# Desk robot arm kit for school classes

## Who needs it and why
A state education department equips public secondary schools by tender. Pupils aged 12 and up build a small desk robot arm with four axes, gripper included, drive it by hand, then program it. We expect 1,000 kits a year.

## What it must do
- Carry 20 g at full reach
- Reach 200 mm ahead of its turning axis and 180 mm to either side, and turn through at least 160°
- Pick a 25 mm cube off its own table, 180 mm from the axis, and lift it 100 mm
- Keep the held object level within 3°, whatever the arm does
- Open its jaws to 40 mm
- Move no axis faster than 100°/s with the supplied software

## Where it stands
- Indoors, on a school desk, for single lessons
- Stands free without tipping; can also be fixed to a bench
- Base no larger than 160 x 110 mm
- Arm with its electronics no heavier than 350 g

## Power and control
- 5 V, at most 15 W, from a double-insulated adapter for two-blade NEMA 1-15 outlets
- Schools own 9 V and 12 V adapters with the same 5.5 x 2.1 mm plug. Plugging one in, or one of reversed polarity, must do no harm
- Controller to the Uno R3 pattern, which the lessons use: 68.6 x 53.3 mm, its four holes, headers at 2.54 mm, USB type B
- A wired two-hand controller moves all four axes without a computer: at most 120 mm wide, on at least 400 mm of cable

## Building and repair
- Pupils assemble it with hand tools, without soldering or liquid glue
- Any broken structural piece can be supplied singly for years after the tender closes

---

## What 20 g at full reach asks of the joints

Two arm links of 80 mm reach far enough. With the elbow held at 150° or less, they span 2 x 80 x sin 75° = 155 mm. The shoulder stands 15 mm ahead of the turning axis and the grip point 61 mm beyond the wrist, so the reach is 231 mm.

I estimate the hand with its motor at 38 g, the forearm group at 18 g and the upper arm group at 25 g. The motor is an MG90S hobby servo: 13 g, metal gears and its own position sensor, so no home switches. It stalls at 0.18 N m. I allow half of that, 0.09 N m, at work.

## Keeping the motors out of the arm

| Layout | Shoulder torque at full reach | Peak supply | Result |
|---|---|---|---|
| A motor at every joint, plus one to level the hand | 0.16 N m | 5 x 0.7 + 0.1 = 3.6 A, 18 W | over the working torque and over 15 W |
| The same without the levelling motor | 0.14 N m | 2.9 A | overloaded, and the hand tilts |
| Both lifting motors in the turret, linkage to forearm and hand | 0.07 N m | 2.9 A, 14.5 W | chosen |

The linkage wins because the forearm keeps its angle while the shoulder moves. The shoulder then lifts the outer weight on the upper arm's lever only: 76 g x 9.81 x 77 mm = 0.057 N m, plus about 0.01 for the upper arm itself.

The left servo turns a 36 mm crank. An 80 mm push rod joins it to a 36 mm tail on the forearm, so the forearm copies the crank's angle 1:1. The elbow needs 58 g x 9.81 x 80 mm = 0.046 N m, about 0.05 with the forearm.

This parallelogram goes flat at 0° and 180°, so the firmware keeps the elbow between 25° and 150°. At 25° the rod's lever is 36 x sin 25° = 15 mm, and a stalled servo loads it with 12 N. An 8 x 3 mm rod buckles at about 80 N.

## A level hand without a fifth motor

Two more parallelograms run up the right side, joined at the elbow by a three-cornered plate. Their levers are 40 mm at the rear and 19 mm at the front. They are set at 27° and 120°, so over the whole travel they meet their rods at 48° to 138° and 55° to 135°, well away from flat.

Pivot holes are drilled 3.15 mm for M3 screws. Each has 0.075 mm of play each way. Five of them in the front loop and three in the rear one give 1.1° on the front lever and 0.3° on the rear one where they stand square to their rods. At the far ends of travel this grows to 1.6° and 0.5°, or about 2° in all at nominal sizes. The turret's tilt on the base servo's bush comes on top: as drawn, 0.1 mm of play over 4.3 mm, or 1.3°. The kit's usual 3.3 mm clearance hole would double the pivots' share, which alone would then miss the 3°.

## One small shaft under the turret, and four feet

The base servo hangs under a platform on four M3 posts, and the turret hangs from its horn. A separate turntable bearing would be stiffer, but adds parts and height. The price is that the servo's plain bush takes the tipping moment, about 0.3 kg x 9.81 x 47 mm = 0.14 N m. I lay the horn along the arm, so its two screw points take that moment 26 mm apart, at about 5 N.

The feet bear 53.5 mm to each side and 37 mm ahead. At full reach I estimate that the weight acts 31 mm ahead or 47 mm to the side, so the arm stands either way. A 93 mm plate would hold all the parts, but its feet would bear only 46 mm out and the arm would tip sideways. Ballast would use up the mass allowance, so the plate is 108 mm wide, at a cost of 7 g. The firmware also holds the grip point within 200 mm of the base's centre line. The weight then acts 41 mm out, and the smallest margin is the one ahead: 37 - 31 = 6 mm. Pupils will write software without that limit, which leaves 53.5 - 47 = 6.5 mm to the side. That is enough for slow moves only. At stall the shoulder servo has 0.18 - 0.07 = 0.11 N m to spare for a jerk, and the feet resist just 0.3 kg x 9.81 x 6.5 mm = 0.02 N m. Programs without the firmware's speed ramp therefore need the arm fixed by its two bench holes.

## Jaws that share one motor

Parallel slides would jam easily in laser-cut sheet, so the jaws swing. A pinion on the servo turns a gear under the left jaw at 25 mm centres, 1:1, and the jaws mesh with each other. Each tip presses with 0.09 / 2 / 0.037 = 1.2 N. A 20 g load at a friction of 0.3 needs 0.33 N a side between parallel faces.

Swinging has a cost: a 25 mm cube meets the jaws at 19° to 26° each, the most when held deep, and tends to slide out unless friction exceeds 0.5. The serrations are there to catch its edges. They are 0.9 mm deep over half a pitch of 1.75 mm, so their flanks rise at atan(0.9 / 1.75) = 27°. That is steeper than the 26°, so the tip of a tooth bears square on the cube's side and doesn't push it out. Friction must still carry the cube and keep it from nodding, as the jaws are only 3 mm thick and its centre hangs ahead of them.

It nods least when held deep. The jaws are hollow behind their teeth, with room for the cube's rear edges from about 18 mm ahead of the pivots. The grip point lies 32 mm ahead of them, so a cube centred on it has its rear edges at 32 - 12.5 = 19.5 mm, which fits.

## One sheet for 28 shapes

At 1,000 kits a year, 28 different shapes don't justify 28 moulds. Laser cutting needs no tools, and a single spare can be cut years later. Aluminium would weigh 2.3 times as much, and plywood holds small threads poorly. Acrylic is brittle, which I accept because pieces are easy to replace.

| Pieces | Material | Process | What it asks of the shape |
|---|---|---|---|
| Plates, bars, rods, jaws, gears | 3 mm extruded acrylic, gauged to ±0.1 mm | laser-cut; pivot holes and horn bores drilled, M3 threads tapped | flat pieces, 3.3 mm slots, tabs and trapped nuts |
| Controller, servo shield, two stick boards | FR4 | circuit boards, soldered before packing | headers on a 2.54 mm grid |
| Servos, horns, screws, sticks, adapter | various | bought | windows 0.2 mm larger than the servo case |

A 3 mm sheet gives six turns of M3 thread. Pivot screws carry a nylon patch or a lock nut, so they stay put just short of tight. The driven bar is 11.5 mm wide with a 7.1 mm bore. Even if the full stall torque passed beside the bore, the stress would be 180 / 50.6 = 3.6 MPa.

## Supply, boards and moving leads

A 5 V, 3 A adapter covers four stalled servos and the logic. Two MOSFETs at the jack block reversed polarity and anything over 5.8 V. The shield stacks on the controller and has its own fused servo rail.

The servo leads meet in a spiral wrap that arches from the turret to the shield, with slack for the turn. The gripper's lead runs back along the right of the arm to an extension plug. A 500 mm ten-wire ribbon serves the two thumb sticks, which give two axes each.

## Building order and repair

1. Base plate, feet, posts and platform with its servo.
2. Turret floor on the horn, then inner support, free bar, web and cross plates.
3. Right side with its servo and driven bar, then the left forearm bar, then left side with its servo, crank and push rod.
4. Forearm tie, right forearm bar, corner plate and rear levelling rod.
5. Gripper, built aside and hung on its pivots, then the front levelling rod.
6. Boards, handset, plugs and wrap.

Each side comes off with its servo once its two cross-plate screws and the linkage in its way are undone. The base servo's clamp screws can be reached through the window in the base plate.

## Check against the brief

| Target | Verdict |
|---|---|
| 20 g at full reach | met on torque: 0.07 of 0.09 N m at the shoulder; the base servo's bush is to be tested |
| Reach 200 mm ahead, 180 mm aside | met: 231 and 200 mm |
| Turn 160° | met: 180° |
| Cube from the table at 180 mm | in reach: the cube's centre sits between the grip point and about 13 mm beyond it, so with the jaws 20 mm up, where the grip point can stand 166 to 210 mm out, the zone runs from about 166 to 210 + 13 = 223 mm; the hold is to be tested, with a smooth cube |
| Lift 100 mm | met: about 123 mm, drawing the arm in |
| Level within 3° | not met as drawn: 2.1° from the pivots at nominal sizes + 1.3° from the base servo's bush = 3.4°. The turret needs a servo with a closer bush, or a turntable bearing; then to be tested with a 20 g cube in the jaws, which may nod |
| Jaws open 40 mm | met: about 46 mm at the tips |
| At most 100°/s | firmware is to ramp every move to 90°/s; to be tested, as the servos alone can do 500 |
| Stands free; bench fixing | 6 mm of margin ahead, and sideways 12.5 mm with the supplied software and 6.5 mm with pupils' own slow programs, by estimate; to be tested in motion. Not met with programs that lack the speed ramp: those need the arm fixed. This stays open: either the controller must force the ramp on pupils' programs too, or the department must agree to fixing the arm for them. Bench holes fitted |
| Base 160 x 110 mm | met: 140 x 108 mm |
| 350 g | met: about 287 g, by estimate |
| 5 V, 15 W; outlet | met: 14.5 W peak, double-insulated adapter, NEMA 1-15 blades |
| Wrong adapter does no harm | to be tested |
| Uno R3 pattern, USB type B | met: 68.6 x 53.3 mm, the four holes, headers at 2.54 mm, type B socket |
| Handset 120 mm, cable 400 mm | met: about 101 and 500 mm |
| Hand tools, no solder or liquid glue | met: screws, sprung tabs, self-adhesive feet |
| Single spares | met for cut pieces, which need only a drawing and no tooling, and for standard screws and pillars. Not shown for the servos and horns, which carry the arm too: their supply has to be secured before release |

Weak spots: the pick-up zone on the table is narrow, the base servo's bush will wear loose first, and pulling the plug is the only stop. Without power, only gear friction holds the arm up.

design.py (build123d, millimetres) builds the pieces and their assembly, and ends with product, the parts list, where each made piece names the folder of its shop programs. Its other words: bodies: what moves as one, the first standing still; joins: how the copies of a body hold; joints: a tree, each at 0 in the pose drawn; holds_by: the pair that keeps a setting, or hand, or load; flexible: thin and springy; loops: pins that close a linkage; couples: gears, screws, belts and cables; cables: drawn only; order: each copy with the way it comes from, and how far; show: about six seconds of the product at work; beside: lies by the product; bends: pressed aside as the other moves; in_place: wound, tied or threaded where it sits; carries: the load of its use; yearly: how many are made in a year; spec: the ratings, loads, sizes and flows of such a product; drives: what moves each axis; tools: tool points with their payload. Part 1 of 2:

FILE: design.py
"""Four-servo desk arm of laser-cut acrylic, with its controller, servo shield, gamepad and adapter."""

import math

from build123d import *


YAW = 13.5  # turret, to the left
LEAN = 17  # upper arm, ahead of upright
DROP = 47.5  # forearm, below level
JAW_OPEN = 26  # each jaw, from shut

# Limits of the controller's program
JAW_TRAVEL = 35  # each jaw, from shut
JAW_SQUEEZE = 8  # the servo is sent so far past shut: 3 degrees take up the play of gears and pivots, the rest make it press
SIDE_REACH = 200  # of the tool point from the base's centre line; the full 231 is free up to 60 degrees either side of ahead
SLEW = 90  # degrees a second, to which every move is ramped

# Sheet and joints
T = 3  # black extruded acrylic
SHEET_TOL = 0.1  # either way, gauged before cutting: the thickest sheet leaves 0.2 in a slot and 0.15 beside the free bar
GAP = 0.2  # between two pieces that swing past each other, set by their pivot screw
END_PLAY = 0.1  # under the head of a pivot screw
PLAY = 0.3  # of a tab in its slot
NUT_PLAY = 0.2  # less, so that the nut can't turn
SLOT = T + PLAY
FREE = 3.3  # an M3 screw passes
PIVOT = 3.15
TAPPED = 3
NUT_AF, NUT_H, LOCK_NUT_H = 5.5, 2.4, 4  # ISO 4032 and ISO 10511, M3
HEAD_D, HEAD_H = 5.5, 3  # ISO 4762, M3
WASHER_D, WASHER_T = 7, 0.5  # ISO 7089, M3
NUT_SEAT = 3.5  # from a plate's edge to its nut slot
CORNER_R = 3
SPACER_D = 8

# MG90S servo, with its motor, gears, potentiometer and amplifier inside: z = 0 is the face of the ears that bears on the plate, the lead leaves at +x
SERVO_L, SERVO_W = 22.8, 12.2
SERVO_NOSE = 6.1  # shaft to the lead's end of the case
SERVO_MID = SERVO_NOSE - SERVO_L / 2
SERVO_DEEP, SERVO_TOP = 21, 3.5
SERVO_SEAMS = (-16.5, -4.5)  # between the case's three parts
EAR_SPAN, EAR_T, EAR_PITCH, EAR_HOLE = 32.3, 2.5, 27.8, 2
BOSS_D, BOSS_TOP, IDLER_D, IDLER_X = 11.6, 7.8, 5.6, -6.6
SPLINE_D, SPLINE_ROOT, SPLINE_TEETH, SPLINE_TOP = 4.8, 4.4, 21, 11.6
LEAD_Z = -18.8
WINDOW = (SERVO_L + 0.2, SERVO_W + 0.2)  # keys the case against its own torque
HORN_GAP = SPLINE_TOP - T  # ears to the piece that hangs under the horn
HORN_HUB, HORN_LOW, HORN_T, HORN_REACH, HORN_TIP_R = 7, 8.2, 1.5, 15, 2
HORN_SCREW_AT, HORN_PILOT, HORN_FREE = 13, 1.6, 2.4  # for 2.2 mm tapping screws
HORN_SEAT = SPLINE_TOP + 0.9  # of the centre screw
HORN_BORE = HORN_HUB + 0.1  # drilled
COLLAR_X, COLLAR_W = (-29.5, 11.5), 25.4
COLLAR_SCREWS = [(SERVO_MID, side * 9.4) for side in (-1, 1)]
COLLAR_NOTCH, COLLAR_SLOT, COLLAR_SLOT_X = (4.8, 5.5), (3, 7), -24.3

# Base
BASE_X, BASE_W, BASE_R = (-40.5, 99.5), 108, 10
# Flat stick-on feet, right at the plate's edges: they bear 53.5 mm to each side of the base's axis and 37 ahead of it
FOOT_D, FOOT_EDGE_R, FOOT_H, FOOT_INSET = 12, 0.3, 3.5, (9, 6.2)
FEET = [(x, side * (BASE_W / 2 - FOOT_INSET[1])) for x in (BASE_X[0] + FOOT_INSET[0], BASE_X[1] - FOOT_INSET[0]) for side in (-1, 1)]
BASE_Z = FOOT_H
DIAMOND = 56
SPARE_HOLE = (75.5, -35)
BENCH_HOLES = [(41.5, side * 39) for side in (-1, 1)]  # for a user who screws it down
POST_PITCH, POST_L = 47, 30
POSTS = [(x * POST_PITCH / 2, y * POST_PITCH / 2) for x in (-1, 1) for y in (-1, 1)]
PLATFORM_W, PLATFORM_Z = 54.5, 30

# Turret: x runs to the rear, y to the right, z from the table
HALF = 23.5  # to the inside of the side and cross plates
FLOOR_Z = PLATFORM_Z + HORN_GAP
FLOOR_TABS = [(-14.7, 14.4), (16.5, 10)]  # middle, length
TOE_X = 18  # the inner support's toes stand in the floor from here outward
SIDE_L, SIDE_LOW, SIDE_H = 57, FLOOR_Z - 3, 40
RIGHT_SIDE_TOP = [(SIDE_L / 2, 73.5), (25, 85.5), (-SIDE_L / 2, 72.5)]
CROSS_X = HALF + T / 2
CROSS_LOW, CROSS_TOP = 37.5, 54.3
CROSS_SCREW_Z, CROSS_SCREW_L = 45, 12
FRONT_TABS = [(CROSS_LOW, 41.5), (48.3, 50.5), (52.1, CROSS_TOP)]  # from, to
REAR_TABS = [(CROSS_LOW, 41.5), (48.3, CROSS_TOP)]
SCALLOP_W, SCALLOP_DEEP = 12, 4  # room for the tails of crank and driven bar
SUPPORT_TAB = (42.5, 49.5)
SUPPORT_ARCH = (31, 4.5)  # over the base horn
SUPPORT_WAIST = (4, 54.5)
SHOULDER = (-15, 62)

# Linkage
ARM = 80  # upper arm, forearm and the three rods
CRANK, CRANK_TAIL, CRANK_HUB_R = 36, 7, 6.5
ROD_R = 4
BAR_R, BAR_HEAD_R, BAR_TAIL = 5.75, 7.5, 13
FOREARM_R = 5
LEVEL_REAR, LEVEL_REAR_ANGLE = 40, 27  # the corner plate's two arms
LEVEL_FRONT, LEVEL_FRONT_ANGLE = 19, 120
CORNER_ARCS = (32, 85, 15)  # hollow edges: below, on top, in front
TAB_L = 5
WEB_SPAN = (13, 73)  # along the upper arm
FREE_BAR_TABS, FREE_BAR_SCREW = (16, 68.5), 48.5
DRIVEN_BAR_TABS, DRIVEN_BAR_SCREW = (27, 68.5), 36.5
WEB_SCREW_L = 10
WEB_WINDOW, WEB_WINDOWS = (4, 10), (27, 60)
WEB_RELIEF = (6, 5)  # round the horn
TIE_AT, TIE_W, TIE_WINDOW = 50.5, 10, (3.5, 10)
TIE_SLIT, TIE_GRIP = (1.4, 7), 0.1  # each tab is split, and springs into a slot so much shorter than itself

# Layers across the arm: the left face of each piece
CRANK_Y = -HALF - T + HORN_GAP
PUSH_ROD_Y = CRANK_Y + T + GAP
LEFT_FOREARM_Y = PUSH_ROD_Y + T + GAP
FREE_BAR_Y = LEFT_FOREARM_Y + T + GAP
SUPPORT_Y = FREE_BAR_Y + T + GAP
DRIVEN_BAR_Y = -CRANK_Y - T
RIGHT_FOREARM_Y = DRIVEN_BAR_Y + T + GAP
CORNER_Y = RIGHT_FOREARM_Y + T + GAP
FRONT_ROD_Y = CORNER_Y + T + WASHER_T + END_PLAY
REAR_ROD_Y = CORNER_Y + 2 * T + END_PLAY
WEB_W = DRIVEN_BAR_Y - FREE_BAR_Y - T
TIE_L = RIGHT_FOREARM_Y - LEFT_FOREARM_Y - T
HAND_Y = RIGHT_FOREARM_Y - TIE_L / 2

# Gripper: the origin is the middle of the wrist's axis
HAND_W, HAND_X, HAND_COLLAR_FRONT = 26, (-33.5, 17), -19.5
HAND_SCREWS = [(x, side * 8.8) for x in (-16.3, 13.8) for side in (-1, 1)]
HAND_SHAFT_X = -6
LUG_W, LUG_WINGS, LUG_Y = 13, (-14, 11.5), 8  # the wings end under the four screws' heads
LUG_MOUTH = 9  # opens each lug's slot to the side, for the wrist screw
LUG_NECK_X, LUG_NECK_W, LUG_TIP_R = 2.5, 5.5, 3.5  # the right lug's horn
GEAR_MODULE, GEAR_TEETH, GEAR_ROOT_R = 2.5, 10, 9.6  # pinion and jaw gear mesh 1:1
GEAR_CENTRES = GEAR_MODULE * GEAR_TEETH
GEAR_FIRST_TOOTH, GEAR_ARM_R = 58, 3.75
GEAR_EYE_D, GEAR_EYE_X = 5, 3.2
PINION_ARM = -22  # from the rear
JAW_MODULE, JAW_TEETH, JAW_ROOT_R = 2, 9, 6.7  # the jaws' own mesh, under the plate
# Full-depth teeth, each thinner by BACKLASH: the drive's contact ratio is 1.28, and 1.07 when all plays have spread its centres by 0.65
BACKLASH, PRESSURE_ANGLE = 0.1, 25
JAW_Y = JAW_MODULE * JAW_TEETH / 2
JAW_X = HAND_SHAFT_X - math.sqrt(GEAR_CENTRES**2 - JAW_Y**2)
JAW_Z = -EAR_T / 2 - 2 * T - GAP
JAW_L, JAW_KNEE, JAW_BACK, JAW_INSIDE, JAW_HEEL = 37, 24.5, 3.5, 4.2, 21.5
JAW_SCREW_AT = 9.8
JAW_PATCH = (3, 7.5)  # from the head of the left jaw's pivot: its locking patch lies in the jaw's thread, and its bare tip in the gear
SERRATION_PITCH, SERRATION_DEEP = 3.5, 0.9
LEFT_JAW_FIRST_TOOTH, RIGHT_JAW_FIRST_TOOTH = 70, 50

# Controller, to the Uno R3's outline, holes and headers: the origin is its front left corner
BOARD_T, PITCH = 1.6, 2.54
PIN, PIN_HOLE, PIN_OUT, PIN_TAIL, SOCKET_H = 0.64, 1, 6, 3, 8.5  # 2.54 mm pin headers and sockets
GRIP = PIN - 0.02  # of the contacts and bars that hold such a pin
BOARD_HOLE = 3.2
STANDOFF_L = 10
UNO_AT = (39.5, -34, BASE_Z + T + STANDOFF_L)
UNO_TAIL = [(50.8, 66.04), (48.26, 68.58), (15.24, 68.58), (12.7, 66.04), (1.5, 66.04), (0, 64.5)]
UNO_OUTLINE = [(0, 0), (53.34, 0), (53.34, 66.04), *UNO_TAIL]
UNO_HOLES = [(50.8, 13.97), (45.72, 66.04), (17.78, 66.04), (2.54, 15.24)]  # the last has no room for a screw's head
UNO_STANDOFFS = [(UNO_AT[0] + x, UNO_AT[1] + y) for x, y in UNO_HOLES]
UNO_SOCKETS = [(10, (2.54, 18.796)), (8, (2.54, 45.72)), (8, (50.8, 27.94)), (6, (50.8, 50.8))]  # ways, first pin
USB_AT, USB_SIZE = (15.6, -7.5), (12, 16.3, 10.9)  # USB type B; the middle of its mouth
USB_PINS = [(1.25, 15, PIN_HOLE), (-1.25, 15, PIN_HOLE), (-1.25, 13, PIN_HOLE), (1.25, 13, PIN_HOLE), (-5.85, 10.3, 2.3), (5.85, 10.3, 2.3)]  # x, y, hole
JACK_AT, JACK_SIZE, JACK_AXIS = (45.7, -3.6), (9, 14.4, 11), 6.5  # for a 5.5 x 2.1 barrel plug
JACK_PINS = [(0, 13.7, (3, 1)), (0, 7.7, (3, 1)), (4.7, 10.7, (1, 3))]  # DC-005: slots for the lugs of centre pin, sleeve and switch
JACK_LUG = (2.7, 0.5)
ICSP_AT = (22.86, 63.63)  # the processor's programming header
BUTTON_W, BUTTON_H, BUTTON_D, BUTTON_TOP = 6, 3.5, 3.5, 5
BUTTON_PINS = [(x * 2.25, y * 3.25, PIN_HOLE) for x in (-1, 1) for y in (-1, 1)]
UNO_BUTTON_AT = (4.4, 6)

# Servo shield, in the controller's x and y
SHIELD_RISE = BOARD_T + SOCKET_H + PITCH
SHIELD_OUTLINE = [(0, 11.5), (56, 11.5), (56, 66.04), *UNO_TAIL]
STACK_HEADERS = [(8, (2.54, 23.876)), (8, UNO_SOCKETS[1][1]), (6, (50.8, 33.02)), UNO_SOCKETS[3]]
DIGITAL_BLOCKS = [(17.5, 17.5 + 12 * k) for k in range(4)]  # 3 x 4 pins: ground, supply, signal
ANALOG_BLOCK = (29.5, 28)  # 3 x 6 pins
SELECT_AT, CARD_AT, RANGER_AT, I2C_AT, RADIO_AT = (43.5, 18.5), (53.8, 29), (53.8, 52), (32, 47), (41.2, 65.3)
BOX_HEADERS = [(7, (8.9, 28.7)), (3, (8.9, 54.5))]
BOX_W, BOX_H, BOX_END, BOX_WALL = 9, 9, 5.08, 1.2
TERMINAL_AT, TERMINAL_SIZE = (51, 18.5), (10, 7.6, 10)
TERMINAL_PINS = [(-2.5, 0, 1.3), (2.5, 0, 1.3)]
SHIELD_BUTTON_AT = (34.5, 18)
PLUG_W, PLUG_L = 2.45, 14
SERVO_PINS = (11, 9, 10, 6)  # base, shoulder, elbow, grip
STICK_SWITCH_PINS = (2, 4)

# Gamepad: it stands on the heads of its standoff screws
PAD_AT = (205, -15, HEAD_H)
PAD_EDGE = [  # the right half, as arcs: through, to
    ((19.5, 23.4), (22, 24)), ((28, 23.2), (33, 20)), ((35.6, 18), (37.5, 15)), ((46, -6), (50.5, -27)),
    ((48.8, -37), (43, -44.5)), ((41.8, -44.8), (40.6, -44.4)), ((34.5, -38), (29, -30)), ((24, -25.5), (17, -24)),
]
PAD_TOP = (17, 23)
STICK_X = 17
STICK_BOARD, STICK_BOARD_R = (26, 34), 2
STICK_HOLES = [(x * 10, y * 13.3) for x in (-1, 1) for y in (-1, 1)]
STICK_W, STICK_H, STICK_PIVOT, STICK_TILT = 16, 12, 8.5, 23
STICK_PINS = {  # the RKJXV pattern: two tracks, the switch, and the frame's four lugs, which take the thumb's force
    "RV1": [(k * 2.5, -8.73, PIN_HOLE) for k in (-1, 0, 1)],
    "RV2": [(8.73, k * 2.5, PIN_HOLE) for k in (-1, 0, 1)],
    "SW1": [(x, side * 3.25, 1.2) for x in (-10.25, -5.75) for side in (-1, 1)],
    "MP1": [(x * 5, y * 6.325, 1.5) for x in (-1, 1) for y in (-1, 1)],
}
STICK_HEADER_AT = (-2 * PITCH, 13)
CAP_R, CAP_WALL, CAP_NECK_R, CAP_TOP_R, CAP_TOP = 13.5, 1, 5, 10, 21.5

SUPPLY_VOLTS, SUPPLY_AMPS, STALL_AMPS = 5, 3, 0.7  # it carries all four servos starting or stalled, and the logic
ADAPTER_AT, ADAPTER_SIZE = (300, -15), (43, 72, 28)
CORD_D, CORD_X, RELIEF_L = 3.5, -13, 13  # the cord leaves on the seam of the case
RELIEF_GROOVES = (4, 7, 10)
LABEL_Y, LABEL_SIZE = -17, (28, 20)  # the rating label's recess
HANK_AT, HANK_SIZE = (242, -108), (96, 40)
DC_PLUG_AT, DC_PLUG_R, DC_PLUG_L = (150, -85), 5, 31

# Spiral wrap, from the turret to the shield, and the leads
WRAP_PATH = [(20, 11, 106.5), (41, 11, 115), (62, 4, 103), (69, -6, 87), (70, -17, 73)]
WRAP_BORE, WRAP_WALL, WRAP_TURNS, WRAP_GAP = 6, 0.5, 10, 0.7
WIRE = 1.1
WIRE_SEAT = 2  # how deep a wire's insulation sits in its plug
EXTENSION_AT, EXTENSION_ANGLE, EXTENSION_DIP, EXTENSION_L = (14, 47, 100), -32, 10, 22  # in the turret's x, y and z


def polar(length, angle, start=(0, 0)):
    return (start[0] + length * math.cos(math.radians(angle)), start[1] + length * math.sin(math.radians(angle)))


ELBOW = polar(ARM, 90 + LEAN, SHOULDER)
WRIST = polar(ARM, 180 + DROP, ELBOW)
CRANK_PIN = polar(CRANK, DROP, SHOULDER)
TAIL_PIN = polar(CRANK, DROP, ELBOW)
REAR_FOOT = polar(LEVEL_REAR, LEVEL_REAR_ANGLE, SHOULDER)
REAR_PIN = polar(LEVEL_REAR, LEVEL_REAR_ANGLE, ELBOW)
FRONT_PIN = polar(LEVEL_FRONT, LEVEL_FRONT_ANGLE, ELBOW)
LUG_PIN = polar(LEVEL_FRONT, LEVEL_FRONT_ANGLE, WRIST)
ON_FLOOR = (Align.CENTER, Align.CENTER, Align.MIN)


# Outlines that several pieces share


def holes(d, *places):
    with BuildSketch() as sketch:
        with Locations(*places):
            Circle(d / 2)
    return sketch.sketch


def block(x0, x1, y0, y1, r=0):
    with BuildSketch() as sketch:
        with Locations(((x0 + x1) / 2, (y0 + y1) / 2)):
            Rectangle(abs(x1 - x0), abs(y1 - y0))
        if r:
            fillet(sketch.vertices(), r)
    return sketch.sketch


def link(x0, r0, x1, r1):
    """Two round ends on the x axis and the tangents between them."""
    turn = math.degrees(math.acos((r0 - r1) / (x1 - x0)))
    a, b, c, d = polar(r0, turn, (x0, 0)), polar(r0, -turn, (x0, 0)), polar(r1, -turn, (x1, 0)), polar(r1, turn, (x1, 0))
    with BuildSketch() as sketch:
        with BuildLine():
            ThreePointArc(a, (x0 - r0, 0), b)
            Line(b, c)
            ThreePointArc(c, (x1 + r1, 0), d)
            Line(d, a)
        make_face()
    return sketch.sketch


def nut_slot(edge, angle, screw_length):
    """A screw's way from a plate's edge in the direction of angle, and across it the seat of its nut."""
    with BuildSketch() as sketch:
        add(block(0, screw_length - T + 0.7, -SLOT / 2, SLOT / 2))
        add(block(NUT_SEAT, NUT_SEAT + NUT_H + PLAY, -(NUT_AF + NUT_PLAY) / 2, (NUT_AF + NUT_PLAY) / 2))
    return Pos(*edge) * Rot(0, 0, angle) * sketch.sketch


def tab_slots(*places):
    with BuildSketch() as sketch:
        with Locations(*[(x, 0) for x in places]):
            Rectangle(TAB_L + PLAY, SLOT)
    return sketch.sketch


def servo_window(screw_hole):
    with BuildSketch() as sketch:
        with Locations((SERVO_MID, 0)):
            Rectangle(*WINDOW)
        add(holes(screw_hole, *COLLAR_SCREWS))
    return sketch.sketch


def toothed_hub(module, teeth, root, angles):
    """A root circle with involute teeth at the given angles."""
    pitch = module * teeth / 2
    base, tip = pitch * math.cos(math.radians(PRESSURE_ANGLE)), pitch + module

    def flank(r, side):
        roll, at_pitch = math.acos(min(base / r, 1)), math.radians(PRESSURE_ANGLE)
        half = (math.pi * module / 2 - BACKLASH) / (2 * pitch) + math.tan(at_pitch) - at_pitch - math.tan(roll) + roll
        return polar(r, side * math.degrees(half))

    with BuildSketch() as tooth:
        with BuildLine():
            Polyline(flank(base, 1), (0, 0), flank(base, -1))
            ThreePointArc(flank(base, -1), flank((base + tip) / 2, -1), flank(tip, -1))
            Line(flank(tip, -1), flank(tip, 1))
            ThreePointArc(flank(tip, 1), flank((base + tip) / 2, 1), flank(base, 1))
        make_face()
    with BuildSketch() as sketch:
        Circle(root)
        for angle in angles:
            add(tooth.sketch, rotation=angle)
    return sketch.sketch


# Base


def make_base_plate():
    with BuildPart() as plate:
        with BuildSketch():
            add(block(*BASE_X, -BASE_W / 2, BASE_W / 2, BASE_R))
            RectangleRounded(DIAMOND, DIAMOND, CORNER_R, rotation=45, mode=Mode.SUBTRACT)
            add(holes(FREE, *POSTS, SPARE_HOLE, *BENCH_HOLES, *UNO_STANDOFFS), mode=Mode.SUBTRACT)
        extrude(amount=T)
    return plate.part


def make_platform():
    with BuildPart() as platform:
        with BuildSketch():
            RectangleRounded(PLATFORM_W, PLATFORM_W, CORNER_R)
            add(servo_window(TAPPED), mode=Mode.SUBTRACT)
            add(holes(TAPPED, *POSTS), mode=Mode.SUBTRACT)
        extrude(amount=T)
    return platform.part


def make_servo_collar():
    with BuildPart() as collar:
        with BuildSketch():
            add(block(*COLLAR_X, -COLLAR_W / 2, COLLAR_W / 2, CORNER_R))
            add(servo_window(FREE), mode=Mode.SUBTRACT)
            with Locations((SERVO_MID + WINDOW[0] / 2, 0)):
                Rectangle(*COLLAR_NOTCH, mode=Mode.SUBTRACT)  # passes the lead
            with Locations((COLLAR_SLOT_X, 0)):
                Rectangle(*COLLAR_SLOT, mode=Mode.SUBTRACT)
        extrude(amount=T)
    return collar.part


# Turret


def make_turret_floor():
    end = HALF - PLAY / 2
    with BuildPart() as floor:
        with BuildSketch():
            Rectangle(2 * end, 2 * HALF)
            for x, length in FLOOR_TABS:
                with Locations((x, 0)):
                    Rectangle(length, 2 * (HALF + T))
            for way in (-1, 1):
                add(block(way * (TOE_X - PLAY / 2), way * HALF, SUPPORT_Y - PLAY / 2, SUPPORT_Y + T + PLAY / 2), mode=Mode.SUBTRACT)
            Circle(HORN_BORE / 2, mode=Mode.SUBTRACT)
            # The horn lies along the arm, so that its screws take the arm's weight on a long lever
            add(holes(HORN_FREE, (-HORN_SCREW_AT, 0), (HORN_SCREW_AT, 0)), mode=Mode.SUBTRACT)
        extrude(amount=T)
    return floor.part


def side_openings():
    with BuildSketch() as sketch:
        with Locations(Location((*SHOULDER, 0), 180)):
            add(servo_window(TAPPED))
        for x, length in FLOOR_TABS:
            with Locations((x, FLOOR_Z + T / 2)):
                Rectangle(length + PLAY, SLOT)
        for x, tabs in ((-CROSS_X, FRONT_TABS), (CROSS_X, REAR_TABS)):
            add(holes(FREE, (x, CROSS_SCREW_Z)))
            for low, high in tabs:
                with Locations((x, (low + high) / 2)):
                    Rectangle(SLOT, high - low + PLAY)
    return sketch.sketch


def make_left_side():
    with BuildPart() as side:
        with BuildSketch():
            add(block(-SIDE_L / 2, SIDE_L / 2, SIDE_LOW, SIDE_LOW + SIDE_H, CORNER_R))
            add(side_openings(), mode=Mode.SUBTRACT)
        extrude(amount=T)
    return side.part


def make_right_side():
    with BuildPart() as side:
        with BuildSketch() as outline:
            Polygon((-SIDE_L / 2, SIDE_LOW), (SIDE_L / 2, SIDE_LOW), *RIGHT_SIDE_TOP, align=None)
            fillet(outline.vertices(), CORNER_R)
            add(side_openings(), mode=Mode.SUBTRACT)
            add(holes(PIVOT, REAR_FOOT), mode=Mode.SUBTRACT)
        extrude(amount=T)
    return side.part


def cross_plate(tabs):
    with BuildSketch() as sketch:
        add(block(-HALF, HALF, CROSS_LOW, CROSS_TOP))
        for low, high in tabs:
            add(block(-HALF - T, HALF + T, low, high))
        for y, angle in ((-HALF, 0), (HALF, 180)):
            add(nut_slot((y, CROSS_SCREW_Z), angle, CROSS_SCREW_L), mode=Mode.SUBTRACT)
        with Locations((SUPPORT_Y + T / 2, sum(SUPPORT_TAB) / 2)):
            Rectangle(SLOT, SUPPORT_TAB[1] - SUPPORT_TAB[0] + PLAY, mode=Mode.SUBTRACT)
    return sketch.sketch


def make_front_cross_plate():
    with BuildPart() as plate:
        with BuildSketch():
            add(cross_plate(FRONT_TABS))
            with Locations(*[(way * (DRIVEN_BAR_Y + T / 2), CROSS_TOP) for way in (-1, 1)]):
                SlotOverall(SCALLOP_W, 2 * SCALLOP_DEEP, mode=Mode.SUBTRACT)
        extrude(amount=T)
    return plate.part


def make_rear_cross_plate():
    with BuildPart() as plate:
        with BuildSketch():
            add(cross_plate(REAR_TABS))
        extrude(amount=T)
    return plate.part


def make_inner_support():
    deck, front, neck = FLOOR_Z + T, SHOULDER[0] - BAR_HEAD_R, polar(BAR_HEAD_R, 10, SHOULDER)
    with BuildPart() as support:
        with BuildSketch():
            with BuildLine():
                Polyline((front, SHOULDER[1]), (-HALF, CROSS_TOP), (-HALF, deck), (HALF, deck), (HALF, CROSS_TOP))
                ThreePointArc((HALF, CROSS_TOP), SUPPORT_WAIST, neck)
                ThreePointArc(neck, polar(BAR_HEAD_R, 90, SHOULDER), (front, SHOULDER[1]))
            make_face()
            add(block(-HALF - T, HALF + T, *SUPPORT_TAB))
            for way in (-1, 1):
                add(block(way * TOE_X, way * HALF, FLOOR_Z, deck))
            with Locations((0, deck)):
                Rectangle(SUPPORT_ARCH[0], 2 * SUPPORT_ARCH[1], mode=Mode.SUBTRACT)
            add(holes(TAPPED, SHOULDER), mode=Mode.SUBTRACT)
        extrude(amount=T)
    return support.part


# Linkage


def make_driven_bar():
    with BuildPart() as bar:
        with BuildSketch():
            add(link(0, BAR_R, ARM, BAR_R))
            add(link(-BAR_TAIL, ROD_R, 0, BAR_R))
            Circle(HORN_BORE / 2, mode=Mode.SUBTRACT)
            add(holes(HORN_FREE, (-HORN_SCREW_AT, 0), (HORN_SCREW_AT, 0)), mode=Mode.SUBTRACT)
            add(tab_slots(*DRIVEN_BAR_TABS), mode=Mode.SUBTRACT)
            add(holes(FREE, (DRIVEN_BAR_SCREW, 0)), mode=Mode.SUBTRACT)
            add(holes(TAPPED, (ARM, 0)), mode=Mode.SUBTRACT)
        extrude(amount=T)
    return bar.part


def make_free_bar():
    with BuildPart() as bar:
        with BuildSketch():
            add(link(0, BAR_R, ARM, BAR_R))
            Circle(BAR_HEAD_R)
            add(tab_slots(*FREE_BAR_TABS), mode=Mode.SUBTRACT)
            add(holes(PIVOT, (0, 0)), mode=Mode.SUBTRACT)
            add(holes(FREE, (FREE_BAR_SCREW, 0)), mode=Mode.SUBTRACT)
            add(holes(TAPPED, (ARM, 0)), mode=Mode.SUBTRACT)
        extrude(amount=T)
    return bar.part


def make_web():
    with BuildPart() as web:
        with BuildSketch():
            add(block(*WEB_SPAN, 0, WEB_W))
            with Locations(*[(x, -T / 2) for x in FREE_BAR_TABS], *[(x, WEB_W + T / 2) for x in DRIVEN_BAR_TABS]):
                Rectangle(TAB_L, T)
            add(nut_slot((FREE_BAR_SCREW, 0), 90, WEB_SCREW_L), mode=Mode.SUBTRACT)
            add(nut_slot((DRIVEN_BAR_SCREW, WEB_W), -90, WEB_SCREW_L), mode=Mode.SUBTRACT)
            with Locations(*[(x, WEB_W / 2) for x in WEB_WINDOWS]):
                Rectangle(*WEB_WINDOW, mode=Mode.SUBTRACT)
            with Locations((WEB_SPAN[0], WEB_W)):
                Rectangle(*WEB_RELIEF, align=(Align.MIN, Align.MAX), mode=Mode.SUBTRACT)
        extrude(amount=T)
    return web.part


def make_crank():
    with BuildPart() as crank:
        with BuildSketch():
            add(link(-CRANK_TAIL, ROD_R, CRANK, ROD_R))
            Circle(CRANK_HUB_R)
            Circle(HORN_BORE / 2, mode=Mode.SUBTRACT)
            add(holes(HORN_FREE, (HORN_SCREW_AT, 0)), mode=Mode.SUBTRACT)
            add(holes(PIVOT, (CRANK, 0)), mode=Mode.SUBTRACT)
        extrude(amount=T)
    return crank.part


def make_rod():
    with BuildPart() as rod:
        with BuildSketch():
            add(link(0, ROD_R, ARM, ROD_R))
            add(holes(TAPPED, (0, 0)), mode=Mode.SUBTRACT)
            add(holes(PIVOT, (ARM, 0)), mode=Mode.SUBTRACT)
        extrude(amount=T)
    return rod.part


def make_left_forearm():
    with BuildPart() as bar:
        with BuildSketch():
            add(link(0, FOREARM_R, ARM, ROD_R))
            add(link(-CRANK, ROD_R, 0, FOREARM_R))
            add(tab_slots(TIE_AT), mode=Mode.SUBTRACT)
            add(holes(PIVOT, (0, 0), (ARM, 0)), mode=Mode.SUBTRACT)
            add(holes(TAPPED, (-CRANK, 0)), mode=Mode.SUBTRACT)
        extrude(amount=T)
    return bar.part


def make_right_forearm():
    with BuildPart() as bar:
        with BuildSketch():
            add(link(0, FOREARM_R, ARM, ROD_R))
            Circle(BAR_R)
            add(tab_slots(TIE_AT), mode=Mode.SUBTRACT)
            add(holes(PIVOT, (0, 0), (ARM, 0)), mode=Mode.SUBTRACT)
        extrude(amount=T)
    return bar.part


def make_forearm_tie():
    with BuildPart() as tie:
        with BuildSketch() as outline:
            Rectangle(TIE_W, TIE_L)
            Rectangle(TAB_L + PLAY + TIE_GRIP, TIE_L + 2 * T)
            chamfer(outline.vertices().group_by(Axis.Y)[0] + outline.vertices().group_by(Axis.Y)[-1], 0.4)
            with GridLocations(0, TIE_L + 2 * T, 1, 2):
                SlotOverall(2 * TIE_SLIT[1], TIE_SLIT[0], rotation=90, mode=Mode.SUBTRACT)
            Rectangle(*TIE_WINDOW, mode=Mode.SUBTRACT)
        extrude(amount=T)
    return tie.part


def make_corner_plate():
    rear, front = polar(LEVEL_REAR, LEVEL_REAR_ANGLE), polar(LEVEL_FRONT, LEVEL_FRONT_ANGLE)
    eyes = [(Vector(0, 0), BAR_R), (Vector(rear), ROD_R), (Vector(front), ROD_R)]
    ends = []
    for (a, ra), (b, rb), hollow in zip(eyes, eyes[1:] + eyes[:1], CORNER_ARCS):  # each hollow edge touches two eyes
        way, span = (b - a).normalized(), (b - a).length
        along = ((hollow + ra) ** 2 - (hollow + rb) ** 2 + span**2) / (2 * span)
        centre = a + way * along + Vector(way.Y, -way.X) * math.sqrt((hollow + ra) ** 2 - along**2)
        ends.append((a + (centre - a).normalized() * ra, b + (centre - b).normalized() * rb))
    with BuildPart() as plate:
        with BuildSketch():
            with BuildLine():
                for (start, end), hollow, (following, _) in zip(ends, CORNER_ARCS, ends[1:] + ends[:1]):
                    edge = RadiusArc(start, end, hollow)
                    TangentArc(end, following, tangent=edge % 1)
            make_face()
            add(holes(PIVOT, (0, 0), front), mode=Mode.SUBTRACT)
            add(holes(TAPPED, rear), mode=Mode.SUBTRACT)
        extrude(amount=T)
    return plate.part


def make_spacer():
    with BuildPart() as spacer:
        with BuildSketch():
            Circle(SPACER_D / 2)
            Circle(FREE / 2, mode=Mode.SUBTRACT)
        extrude(amount=T)
    return spacer.part


# Gripper


def hand_window():
    with BuildSketch() as sketch:
        with Locations((HAND_SHAFT_X - SERVO_MID, 0)):
            Rectangle(*WINDOW)
        for side in (-1, 1):
            with Locations((0, side * (LUG_Y + T / 2))):
                Rectangle(LUG_W + PLAY, SLOT)
            add(block(-LUG_MOUTH / 2, LUG_MOUTH / 2, side * (LUG_Y + T), side * HAND_W))
    return sketch.sketch


def make_gripper_plate():
    with BuildPart() as plate:
        with BuildSketch():
            add(block(*HAND_X, -HAND_W / 2, HAND_W / 2, CORNER_R))
            add(hand_window(), mode=Mode.SUBTRACT)
            add(holes(TAPPED, *HAND_SCREWS), mode=Mode.SUBTRACT)
            add(holes(PIVOT, (JAW_X, -JAW_Y), (JAW_X, JAW_Y)), mode=Mode.SUBTRACT)
        extrude(amount=T)
    return plate.part


def make_gripper_collar():
    with BuildPart() as collar:
        with BuildSketch():
            add(block(HAND_COLLAR_FRONT, HAND_X[1], -HAND_W / 2, HAND_W / 2, CORNER_R))
            add(hand_window(), mode=Mode.SUBTRACT)
            with Locations((HAND_SHAFT_X - SERVO_MID - WINDOW[0] / 2, 0)):
                Rectangle(*COLLAR_NOTCH, mode=Mode.SUBTRACT)  # passes the lead
            add(holes(FREE, *HAND_SCREWS), mode=Mode.SUBTRACT)
        extrude(amount=T)
    return collar.part


def lug():
    with BuildSketch() as sketch:
        Rectangle(LUG_W, EAR_T + 2 * T)
        add(block(*LUG_WINGS, -EAR_T / 2, EAR_T / 2))  # clamped between plate and collar, beside the servo's ears
    return sketch.sketch


def make_left_lug():
    with BuildPart() as left:
        with BuildSketch():
            add(lug())
            Circle(TAPPED / 2, mode=Mode.SUBTRACT)
        extrude(amount=T)
    return left.part


def make_right_lug():
    tip = polar(LEVEL_FRONT, LEVEL_FRONT_ANGLE)
    with BuildPart() as right:
        with BuildSketch():
            add(lug())
            SlotArc(Edge.make_line((LUG_NECK_X, 0), tip), LUG_NECK_W)
            add(holes(2 * LUG_TIP_R, tip))
            add(holes(TAPPED, (0, 0), tip), mode=Mode.SUBTRACT)
        extrude(amount=T)
    return right.part


def jaw(first_tooth):
    """A jaw that points along +x and shuts toward +y, where its teeth meet the other jaw's."""
    face, pitch = JAW_Y - 0.02, SERRATION_PITCH
    tip = [(JAW_L - k * pitch / 2, face - k % 2 * SERRATION_DEEP) for k in range(7)]
    shank = [(JAW_HEEL - k * pitch / 2, JAW_INSIDE + k % 2 * SERRATION_DEEP) for k in range(9)]
    with BuildSketch() as sketch:
        Polygon((0, -JAW_BACK), (JAW_KNEE, -JAW_BACK), (JAW_L, face - SERRATION_DEEP), *tip, *shank, (0, JAW_INSIDE), align=None)
        add(toothed_hub(JAW_MODULE, JAW_TEETH, JAW_ROOT_R, [first_tooth + k * 360 / JAW_TEETH for k in range(JAW_TEETH - 2)]))
        Circle(TAPPED / 2, mode=Mode.SUBTRACT)
    return sketch.sketch


def make_left_jaw():
    with BuildPart() as left:
        with BuildSketch():
            add(jaw(LEFT_JAW_FIRST_TOOTH))
            add(holes(TAPPED, (JAW_SCREW_AT, 0)), mode=Mode.SUBTRACT)
        extrude(amount=T)
    return left.part


def make_right_jaw():
    with BuildPart() as right:
        with BuildSketch():
            add(jaw(RIGHT_JAW_FIRST_TOOTH))
        extrude(amount=T)
    return right.part


def make_jaw_gear():
    with BuildPart() as gear:
        with BuildSketch():
            add(toothed_hub(GEAR_MODULE, GEAR_TEETH, GEAR_ROOT_R, [GEAR_FIRST_TOOTH + k * 360 / GEAR_TEETH for k in range(GEAR_TEETH - 2)]))
            add(link(0, GEAR_ARM_R, JAW_SCREW_AT, GEAR_ARM_R))
            add(holes(PIVOT, (0, 0), (JAW_SCREW_AT, 0)), mode=Mode.SUBTRACT)  # the jaw's two screws key it
            add(holes(GEAR_EYE_D, (-GEAR_EYE_X, 0)), mode=Mode.SUBTRACT)
        extrude(amount=T)
    return gear.part


def make_pinion():
    step = 360 / GEAR_TEETH
    line = math.degrees(math.asin(JAW_Y / GEAR_CENTRES))  # of the two centres
    first = (PINION_ARM + JAW_OPEN - 2 * line - GEAR_FIRST_TOOTH - step / 2) % step + step  # a gap faces the jaw gear's tooth
    with BuildPart() as pinion:
        with BuildSketch():
            add(toothed_hub(GEAR_MODULE, GEAR_TEETH, GEAR_ROOT_R, [first + k * step for k in range(GEAR_TEETH - 2)]))
            add(link(0, GEAR_ARM_R, HORN_SCREW_AT, GEAR_ARM_R))
            Circle(HORN_BORE / 2, mode=Mode.SUBTRACT)
            add(holes(HORN_FREE, (HORN_SCREW_AT, 0)), mode=Mode.SUBTRACT)
        extrude(amount=T)
    return pinion.part


# Bought: servo, horns, fasteners and feet


def make_servo_case():
    corners = [(SERVO_MID + x * (SERVO_L / 2 - 1.6), y * (SERVO_W / 2 - 1.6)) for x in (-1, 1) for y in (-1, 1)]
    with BuildPart() as case:
        with BuildSketch(Plane.XY.offset(-SERVO_DEEP)):
            with Locations((SERVO_MID, 0)):
                RectangleRounded(SERVO_L, SERVO_W, 0.8)
        extrude(amount=SERVO_DEEP + SERVO_TOP)
        for z in SERVO_SEAMS:
            with BuildSketch(Plane.XY.offset(z)):
                with Locations((SERVO_MID, 0)):
                    Rectangle(SERVO_L + 1, SERVO_W + 1)
                    RectangleRounded(SERVO_L - 0.4, SERVO_W - 0.4, 0.6, mode=Mode.SUBTRACT)
            extrude(amount=0.25, mode=Mode.SUBTRACT)
        with BuildSketch():
            with Locations((SERVO_MID, 0)):
                RectangleRounded(EAR_SPAN, SERVO_W, 1)
                with GridLocations(EAR_PITCH, 0, 2, 1):
                    Circle(EAR_HOLE / 2, mode=Mode.SUBTRACT)
        extrude(amount=-EAR_T)
        with BuildSketch():
            Circle(BOSS_D / 2)
            add(holes(IDLER_D, (IDLER_X, 0)))
        extrude(amount=BOSS_TOP)
        with Locations((0, 0, BOSS_TOP)):
            Hole(SPLINE_D / 2 + 0.05, BOSS_TOP - SERVO_TOP)  # the output's bush
        with BuildSketch(Plane.XY.offset(-SERVO_DEEP)):  # the four case screws
            add(holes(2.3, *corners))
            add(holes(1.7, *corners), mode=Mode.SUBTRACT)
        extrude(amount=0.6, mode=Mode.SUBTRACT)
        with Locations((SERVO_NOSE, 0, LEAD_Z)):
            Box(2, 4, 1.7, mode=Mode.SUBTRACT)
    return case.part


def spline(grow=0):
    with BuildSketch() as sketch:
        Polygon(*[polar((SPLINE_ROOT if k % 2 else SPLINE_D) / 2 + grow, k * 180 / SPLINE_TEETH) for k in range(2 * SPLINE_TEETH)], align=None)
    return sketch.sketch


def make_servo_output():
    with BuildPart() as output:
        with Locations((0, 0, SERVO_TOP)):
            Cylinder(SPLINE_D / 2, BOSS_TOP - SERVO_TOP, align=ON_FLOOR)
        with BuildSketch(Plane.XY.offset(BOSS_TOP)):
            add(spline())
        extrude(amount=SPLINE_TOP - BOSS_TOP)
        with Locations((0, 0, SPLINE_TOP)):
            Hole(1.25, 5)  # M2.5
    return output.part


def horn(arms):
    with BuildPart() as moulding:
        with Locations((0, 0, HORN_LOW)):
            Cylinder(HORN_HUB / 2, SPLINE_TOP - HORN_LOW, align=ON_FLOOR)
        with BuildSketch(Plane.XY.offset(SPLINE_TOP)):
            for angle in arms:
                add(link(0, HORN_HUB / 2, HORN_REACH - 1, HORN_TIP_R), rotation=angle)
            for angle in arms:
                add(holes(HORN_PILOT, polar(HORN_SCREW_AT, angle)), mode=Mode.SUBTRACT)
                add(holes(1, *[polar(r, angle) for r in (6, 8, 10)]), mode=Mode.SUBTRACT)
            Circle(1.35, mode=Mode.SUBTRACT)
        extrude(amount=HORN_T)
        with BuildSketch(Plane.XY.offset(HORN_LOW)):
            add(spline(0.02))
        extrude(amount=SPLINE_TOP - HORN_LOW, mode=Mode.SUBTRACT)
        with Locations((0, 0, HORN_SEAT)):
            Cylinder(2.6, HORN_T, align=ON_FLOOR, mode=Mode.SUBTRACT)
    return moulding.part


def make_single_horn():
    return horn([0])


def make_double_horn():
    return horn([0, 180])


def make_socket_screw(length):
    with BuildPart() as screw:
        Cylinder(HEAD_D / 2, HEAD_H, align=ON_FLOOR)
        chamfer(screw.edges().sort_by(Axis.Z)[-1], 0.3)
        with Locations((0, 0, -length)):
            Cylinder(1.5, length, align=ON_FLOOR)
        chamfer(screw.edges().sort_by(Axis.Z)[0], 0.35)
        with BuildSketch(Plane.XY.offset(HEAD_H)):
            RegularPolygon(1.25, 6, major_radius=False)
        extrude(amount=-1.6, mode=Mode.SUBTRACT)
    return screw.part


def make_pan_screw(d, length, head_d, head_h, point=0.3):
    with BuildPart() as screw:
        Cylinder(head_d / 2, head_h, align=ON_FLOOR)
        fillet(screw.edges().sort_by(Axis.Z)[-1], head_h / 2)
        with Locations((0, 0, point - length)):
            Cylinder(d / 2, length - point, align=ON_FLOOR)
        with Locations((0, 0, -length)):
            Cone(max(d / 2 - point, 0.2), d / 2, point, align=ON_FLOOR)
        with Locations((0, 0, head_h)):
            for angle in (0, 90):
                Box(head_d / 2, d / 4, head_h, rotation=(0, 0, angle), mode=Mode.SUBTRACT)
    return screw.part


def hexagon(height):
    with BuildPart() as body:
        Cylinder(0.59 * NUT_AF, height, align=ON_FLOOR)
        chamfer(body.edges().filter_by(GeomType.CIRCLE), 0.4)
        with BuildSketch():
            RegularPolygon(NUT_AF / 2, 6, major_radius=False)
            Circle(1.5, mode=Mode.SUBTRACT)
        extrude(amount=height, mode=Mode.INTERSECT)
    return body.part


def make_nut():
    return hexagon(NUT_H)


def make_lock_nut():
    with BuildPart() as nut:
        with Locations((0, 0, NUT_H)):
            Cylinder(2.6, LOCK_NUT_H - NUT_H, align=ON_FLOOR)
        fillet(nut.edges().sort_by(Axis.Z)[-1], 0.5)
        Hole(1.5)
        add(hexagon(NUT_H))
    return nut.part


def make_washer():
    with BuildPart() as washer:
        Cylinder(WASHER_D / 2, WASHER_T, align=ON_FLOOR)
        Hole(1.6)
    return washer.part


def make_foot():
    with BuildPart() as foot:
        with Locations((0, 0, -FOOT_H)):
            Cylinder(FOOT_D / 2, FOOT_H, align=ON_FLOOR)
        fillet(foot.edges().group_by(Axis.Z)[0], FOOT_EDGE_R)
    return foot.part


def make_standoff():
    with BuildPart() as standoff:
        add(hexagon(STANDOFF_L))
    return standoff.part


# Boards


def pin_grid(columns, rows, at=(0, 0), turned=False):
    """Pin places, row by row; turned, the rows follow each other along -x."""
    steps = [(c * PITCH, r * PITCH) for r in range(rows) for c in range(columns)]
    return [(at[0] - y, at[1] + x, PIN_HOLE) if turned else (at[0] + x, at[1] + y, PIN_HOLE) for x, y in steps]


def shifted(pins, at):
    return [(at[0] + x, at[1] + y, d) for x, y, d in pins]


CONTROLLER_PINS = {
    "J1": shifted(JACK_PINS, JACK_AT),
    "J2": shifted(USB_PINS, USB_AT),
    **{f"J{n}": pin_grid(1, ways, at) for n, (ways, at) in enumerate(UNO_SOCKETS, 3)},
    "J7": pin_grid(3, 2, ICSP_AT),
    "SW1": shifted(BUTTON_PINS, UNO_BUTTON_AT),
}
SHIELD_PINS = {
    **{f"J{n}": pin_grid(1, ways, at) for n, (ways, at) in enumerate(STACK_HEADERS, 1)},
    **{f"J{n}": pin_grid(3, 4, at) for n, at in enumerate(DIGITAL_BLOCKS, 5)},
    "J9": pin_grid(3, 6, ANALOG_BLOCK),
    **{f"J{n}": pin_grid(2, rows, at) for n, (rows, at) in enumerate(BOX_HEADERS, 10)},
    "J12": pin_grid(1, 2, SELECT_AT),
    "J13": pin_grid(1, 6, CARD_AT),
    "J14": pin_grid(1, 6, RADIO_AT, turned=True),
    "J15": pin_grid(1, 4, RANGER_AT),
    "J16": pin_grid(1, 4, I2C_AT),
    "J17": shifted(TERMINAL_PINS, TERMINAL_AT),
    "SW1": shifted(BUTTON_PINS, SHIELD_BUTTON_AT),
}
STICK_BOARD_PINS = {"J1": pin_grid(5, 1, STICK_HEADER_AT), **STICK_PINS}
STICK_OUTLINE = [(x * STICK_BOARD[0] / 2, y * STICK_BOARD[1] / 2) for x, y in ((-1, -1), (1, -1), (1, 1), (-1, 1))]


def bare_board(outline, screw_holes, parts, corner_r=0):
    """A pin's hole is a diameter, or a slot's sizes along x and y."""
    pins = [pin for row in parts.values() for pin in row]
    with BuildPart() as board:
        with BuildSketch() as blank:
            Polygon(*outline, align=None)
            if corner_r:
                fillet(blank.vertices(), corner_r)
            add(holes(BOARD_HOLE, *screw_holes), mode=Mode.SUBTRACT)
            for size in dict.fromkeys(d for _, _, d in pins):
                with Locations(*[(x, y) for x, y, d in pins if d == size]):
                    if isinstance(size, tuple):
                        SlotOverall(max(size), min(size), rotation=0 if size[0] > size[1] else 90, mode=Mode.SUBTRACT)
                    else:
                        Circle(size / 2, mode=Mode.SUBTRACT)
        extrude(amount=BOARD_T)
    return board.part


def make_controller_board():
    return bare_board(UNO_OUTLINE, UNO_HOLES, CONTROLLER_PINS)


def make_shield_board():
    return bare_board(SHIELD_OUTLINE, UNO_HOLES[3:], SHIELD_PINS)


def make_stick_board():
    return bare_board(STICK_OUTLINE, STICK_HOLES, STICK_BOARD_PINS, STICK_BOARD_R)


def make_gamepad_plate():
    with BuildPart() as plate:
        with BuildSketch():
            with BuildLine() as edge:
                start = PAD_TOP
                Line((0, start[1]), start)
                for through, end in PAD_EDGE:
                    ThreePointArc(start, through, end)
                    start = end
                Line(start, (0, start[1]))
                mirror(edge.line, about=Plane.YZ)
            make_face()
            add(holes(FREE, *[(side * STICK_X + x, y) for side in (-1, 1) for x, y in STICK_HOLES]), mode=Mode.SUBTRACT)
        extrude(amount=T)
    return plate.part


# Bought: what is soldered to the boards, each standing on the board's top


def pins_at(pins, low, high, side=PIN):
    with BuildPart() as metal:
        with Locations(*[(pin[0], pin[1], low) for pin in pins]):
            Box(side, side, high - low, align=ON_FLOOR)
    return metal.part


def over_pins(columns, rows, height, margin=PITCH / 2 - 0.02):
    with BuildPart() as body:
        with BuildSketch():
            add(block(-margin, (columns - 1) * PITCH + margin, -margin, (rows - 1) * PITCH + margin))
        extrude(amount=height)
    return body.part


def make_header_pins(columns, rows):
    return pins_at(pin_grid(columns, rows), -PIN_TAIL, PITCH + PIN_OUT)


def make_header_bar(columns, rows):
    with BuildPart() as bar:
        add(over_pins(columns, rows, PITCH))
        add(pins_at(pin_grid(columns, rows), 0, PITCH, GRIP), mode=Mode.SUBTRACT)
    return bar.part


def make_socket_strip(ways):
    with BuildPart() as strip:
        add(over_pins(1, ways, SOCKET_H))
        add(pins_at(pin_grid(1, ways), -PIN_TAIL, 0))
        add(pins_at(pin_grid(1, ways), SOCKET_H - PIN_OUT - 0.5, SOCKET_H, GRIP), mode=Mode.SUBTRACT)
    return strip.part


def make_box_shroud(rows):
    x0, x1, y1 = (PITCH - BOX_W) / 2, (PITCH + BOX_W) / 2, (rows - 1) * PITCH + BOX_END
    with BuildPart() as shroud:
        with BuildSketch():
            add(block(x0, x1, -BOX_END, y1))
        extrude(amount=BOX_H)
        with BuildSketch(Plane.XY.offset(PITCH)):
            add(block(x0 + BOX_WALL, x1 - BOX_WALL, BOX_WALL - BOX_END, y1 - BOX_WALL))
            with Locations((x1, (rows - 1) * PITCH / 2)):
                Rectangle(3 * BOX_WALL, 4.5)  # keyway
        extrude(amount=BOX_H, mode=Mode.SUBTRACT)
        with BuildSketch(Plane.XZ.offset(BOX_END)):  # a window in each end wall
            with Locations((PITCH / 2, BOX_H - 4)):
                Rectangle(3.4, 4)
        extrude(amount=-y1 - BOX_END, mode=Mode.SUBTRACT)
        add(make_header_pins(2, rows), mode=Mode.SUBTRACT)
    return shroud.part

def usb_mouth(width, height, bevel):
    with BuildSketch() as sketch:
        with Locations((0, USB_SIZE[2] / 2)):
            Rectangle(width, height)
        chamfer(sketch.vertices().group_by(Axis.Y)[-1], bevel)
    return sketch.sketch


def make_usb_shell():
    with BuildPart() as shell:
        Box(*USB_SIZE, align=(Align.CENTER, Align.MIN, Align.MIN))
        fillet(shell.edges().filter_by(Axis.Y).group_by(Axis.Z)[-1], 0.6)
        with BuildSketch(Plane.XZ):
            add(usb_mouth(8.45, 7.78, 1.5))
        extrude(amount=-9, mode=Mode.SUBTRACT)
        add(pins_at(USB_PINS[:4], -PIN_TAIL, 0))
        with Locations(*[(x, y, -PIN_TAIL) for x, y, _ in USB_PINS[4:]]):
            Box(0.3, 2, PIN_TAIL, align=ON_FLOOR)
    return shell.part


def make_usb_tongue():
    with BuildPart() as tongue:
        with Locations((0, 1, USB_SIZE[2] / 2)):
            Box(5.6, 8, 3.2, align=(Align.CENTER, Align.MIN, Align.CENTER))
        with BuildSketch(Plane.XZ.offset(-8.5)):
            add(usb_mouth(8.45, 7.78, 1.5))
        extrude(amount=-0.5)
    return tongue.part


def make_jack_body():
    width, length, height = JACK_SIZE
    with BuildPart() as body:
        Box(width, 3.5, height, align=(Align.CENTER, Align.MIN, Align.MIN))
        with BuildSketch(Plane.XZ):
            add(block(-width / 2 + 0.2, width / 2 - 0.2, 0, JACK_AXIS))
            add(holes(width - 0.4, (0, JACK_AXIS)))
        extrude(amount=-length)
        with BuildSketch(Plane.XZ):
            add(holes(6.4, (0, JACK_AXIS)))
        extrude(amount=-9.5, mode=Mode.SUBTRACT)
    return body.part


def make_jack_contacts():
    with BuildPart() as contacts:
        with BuildSketch(Plane.XZ.offset(-1.5)):
            add(holes(2, (0, JACK_AXIS)))
        extrude(amount=-8)
        with Locations(*[(x, y, -PIN_TAIL) for x, y, _ in JACK_PINS[:2]]):
            Box(*JACK_LUG, PIN_TAIL, align=ON_FLOOR)
        x, y, _ = JACK_PINS[2]
        with BuildSketch(Plane.XZ.offset(-y)):  # the switch's lug comes out of the side
            add(block(x - JACK_LUG[1] / 2, x + JACK_LUG[1] / 2, -PIN_TAIL, 3))
            add(block(JACK_SIZE[0] / 2 - 0.2, x, 3 - JACK_LUG[1], 3))
        extrude(amount=JACK_LUG[0] / 2, both=True)
    return contacts.part


def make_button_body():
    with BuildPart() as body:
        Box(BUTTON_W, BUTTON_W, BUTTON_H, align=ON_FLOOR)
        with Locations((0, 0, BUTTON_H)):
            Hole(BUTTON_D / 2 + 0.05, 1)
            with GridLocations(4.2, 4.2, 2, 2):
                Cylinder(0.5, 0.4, align=ON_FLOOR)
        add(pins_at(BUTTON_PINS, -PIN_TAIL, 2))
    return body.part


def make_button_knob():
    with BuildPart() as knob:
        with Locations((0, 0, BUTTON_H - 0.75)):
            Cylinder(BUTTON_D / 2, BUTTON_TOP - BUTTON_H + 0.75, align=ON_FLOOR)
    return knob.part


def make_terminal_housing():
    width, depth, height = TERMINAL_SIZE
    with BuildPart() as housing:
        Box(width, depth, height, align=ON_FLOOR)
        with BuildSketch(Plane.YZ):
            Polygon((-depth / 2, height - 4), (1.3 - depth / 2, height), (-depth / 2, height), align=None)
        extrude(amount=width, both=True, mode=Mode.SUBTRACT)
        with Locations(*[(x, 0, height) for x, _, _ in TERMINAL_PINS]):
            Hole(1.9, 5)
        with Locations(*[(x, -1, 1) for x, _, _ in TERMINAL_PINS]):
            Box(3.8, depth - 2, 4, align=ON_FLOOR, mode=Mode.SUBTRACT)
        add(pins_at(TERMINAL_PINS, 0, 1, 0.8), mode=Mode.SUBTRACT)
    return housing.part


def make_terminal_clamps():
    with BuildPart() as clamps:
        with Locations(*[(x, -0.5, 3) for x, _, _ in TERMINAL_PINS]):
            Box(3.8, 4.6, 4)
            Box(2.6, 4.6, 2.6, mode=Mode.SUBTRACT)
        with Locations(*[(x, 0, 5) for x, _, _ in TERMINAL_PINS]):
            Cylinder(1.8, 4, align=ON_FLOOR)
        with Locations(*[(x, 0, 9) for x, _, _ in TERMINAL_PINS]):
            Box(3.6, 0.6, 1.4, mode=Mode.SUBTRACT)
        add(pins_at(TERMINAL_PINS, -PIN_TAIL, 1, 0.8))
    return clamps.part


def make_angled_pins():
    row = pin_grid(5, 1)
    with BuildPart() as metal:
        add(pins_at(row, -PIN_TAIL, PITCH / 2 + PIN / 2))
        with Locations(*[(x, 0, PITCH / 2) for x, _, _ in row]):
            Box(PIN, 1.5 + PITCH + PIN_OUT, PIN, align=(Align.CENTER, Align.MIN, Align.CENTER))
    return metal.part


def make_angled_bar():
    with BuildPart() as bar:
        with BuildSketch():
            add(block(-PITCH / 2, 4.5 * PITCH, 1.5, 1.5 + PITCH))
        extrude(amount=PITCH)
        with Locations(*[(x, 1.5, PITCH / 2) for x, _, _ in pin_grid(5, 1)]):
            Box(GRIP, PITCH, GRIP, align=(Align.CENTER, Align.MIN, Align.CENTER), mode=Mode.SUBTRACT)
    return bar.part


def make_stick_body():
    with BuildPart() as body:
        Box(STICK_W, STICK_W, STICK_H, align=ON_FLOOR)
        chamfer(body.edges().group_by(Axis.Z)[-1], 1)
        with BuildSketch():  # the two potentiometers
            add(block(-4.5, 4.5, -11, 0))
            add(block(0, 11, -4.5, 4.5))
        extrude(amount=10)
        with BuildSketch():  # the push switch
            add(block(-12, 0, -3.7, 3.7))
        extrude(amount=4.5)
        with BuildSketch(Plane.XY.offset(4.5)):  # the gimbal's arm, which presses it
            add(block(-10.5, 0, -1.5, 1.5))
        extrude(amount=4)
        with Locations((0, 0, STICK_PIVOT)):
            Sphere(4.05, mode=Mode.SUBTRACT)
            Cone(2.3, 4.6, STICK_H - STICK_PIVOT, align=ON_FLOOR, mode=Mode.SUBTRACT)
        for ref, legs in STICK_PINS.items():
            add(pins_at(legs, -PIN_TAIL, 0, 0.9 if ref == "MP1" else PIN))
    return body.part


def make_stick_lever():
    """The gimbal's ball, its stem and the thumb cap; the origin is the pivot."""
    rim, inner = 12, CAP_R - CAP_WALL
    neck, stem = math.degrees(math.acos(CAP_NECK_R / CAP_R)), math.degrees(math.acos(2 / inner))
    with BuildPart() as lever:
        with BuildSketch(Plane.XZ):
            with BuildLine():
                Polyline(polar(inner, stem), (2, 0), (0, 0), (0, CAP_TOP))
                ThreePointArc((0, CAP_TOP), (5, CAP_TOP - 0.4), (CAP_TOP_R - 1, CAP_TOP - 1.4))
                ThreePointArc((CAP_TOP_R - 1, CAP_TOP - 1.4), (CAP_TOP_R, CAP_TOP - 2.7), (CAP_TOP_R - 1, CAP_TOP - 4))
                Polyline((CAP_TOP_R - 1, CAP_TOP - 4), (CAP_NECK_R, CAP_TOP - 5), polar(CAP_R, neck))
                ThreePointArc(polar(CAP_R, neck), polar(CAP_R, 40), polar(CAP_R, rim))
                Line(polar(CAP_R, rim), polar(inner, rim))
                ThreePointArc(polar(inner, rim), polar(inner, 40), polar(inner, stem))
            make_face()
        revolve(axis=Axis.Z)
        Sphere(4)
    return lever.part


# Bought: plugs, wrap and adapter


def make_plug(ways):
    with BuildPart() as plug:
        add(over_pins(ways, 1, PLUG_L, PLUG_W / 2))
        add(pins_at(pin_grid(ways, 1), 0, PIN_OUT + 0.5, GRIP), mode=Mode.SUBTRACT)
        add(pins_at(pin_grid(ways, 1), PLUG_L - WIRE_SEAT, PLUG_L, 1.7), mode=Mode.SUBTRACT)
    return plug.part


def make_extension_coupling():
    with BuildPart() as coupling:
        with Locations((PITCH, 0, 0)):
            Box(10.4, 4, 17, align=ON_FLOOR)
            Box(2 * PITCH + PLUG_W, PLUG_W, EXTENSION_L, align=ON_FLOOR)
        for low in (0, EXTENSION_L - WIRE_SEAT):
            add(pins_at(pin_grid(3, 1), low, low + WIRE_SEAT, 1.7), mode=Mode.SUBTRACT)
    return coupling.part


WRAP_LINE = Edge.make_spline([Vector(p) for p in WRAP_PATH])


def in_wrap(share):
    """The wrap's cross-section at that share of its length."""
    along = WRAP_LINE % share
    return Plane(WRAP_LINE @ share, x_dir=along.cross(Vector(0.45, 1, 0)), z_dir=along)


def make_spiral_wrap():
    steps, band = 10 * WRAP_TURNS, WRAP_LINE.length / WRAP_TURNS - WRAP_GAP
    with BuildPart() as wrap:
        for k in range(steps + 1):
            ring = in_wrap(0.04 + 0.92 * k / steps)
            outward = ring.x_dir.rotate(Axis((0, 0, 0), ring.z_dir), 360 * WRAP_TURNS * k / steps)
            with BuildSketch(Plane(ring.origin + outward * (WRAP_BORE + WRAP_WALL) / 2, x_dir=outward, z_dir=ring.z_dir.cross(outward))):
                Rectangle(WRAP_WALL, 0.92 * band)
        loft()
    return wrap.part


def make_adapter_case():
    width, length, height = ADAPTER_SIZE
    with BuildPart() as case:
        with BuildSketch() as outline:
            Rectangle(width, length)
            with Locations((width / 2 + 36, -8)):
                Circle(40, mode=Mode.SUBTRACT)  # finger hollow
            fillet(outline.vertices(), 3)
        extrude(amount=height)
        fillet(case.edges().group_by(Axis.Z)[-1] + case.edges().group_by(Axis.Z)[0], 2)
        with BuildSketch(Plane.YZ.offset(CORD_X)):  # seam
            with Locations((0, height / 2)):
                Rectangle(length + 1, height + 1)
                RectangleRounded(length - 0.8, height - 0.8, 1.6, mode=Mode.SUBTRACT)
        extrude(amount=0.2, both=True, mode=Mode.SUBTRACT)
        with BuildSketch(Plane.YZ.offset(-width / 2)):
            with Locations((LABEL_Y, height / 2)):
                RectangleRounded(*LABEL_SIZE, 1)
        extrude(amount=0.3, mode=Mode.SUBTRACT)
        with BuildSketch(Plane.YZ.offset(-width / 2)):  # the blades' boss
            with Locations((16, height / 2)):
                RectangleRounded(30, 17, 2)
        extrude(amount=-7)
        fillet(case.edges().group_by(Axis.X)[0], 1)
        with BuildSketch(Plane.XZ.offset(length / 2 - 0.5)):  # strain relief
            add(holes(8, (CORD_X, height / 2)))
        extrude(amount=RELIEF_L + 0.5, taper=4)
        for out in RELIEF_GROOVES:
            with BuildSketch(Plane.XZ.offset(length / 2 + out)):
                with Locations((CORD_X, height / 2)):
                    Circle(5)
                    Circle(CORD_D / 2 + 0.6, mode=Mode.SUBTRACT)
            extrude(amount=1, mode=Mode.SUBTRACT)
    return case.part
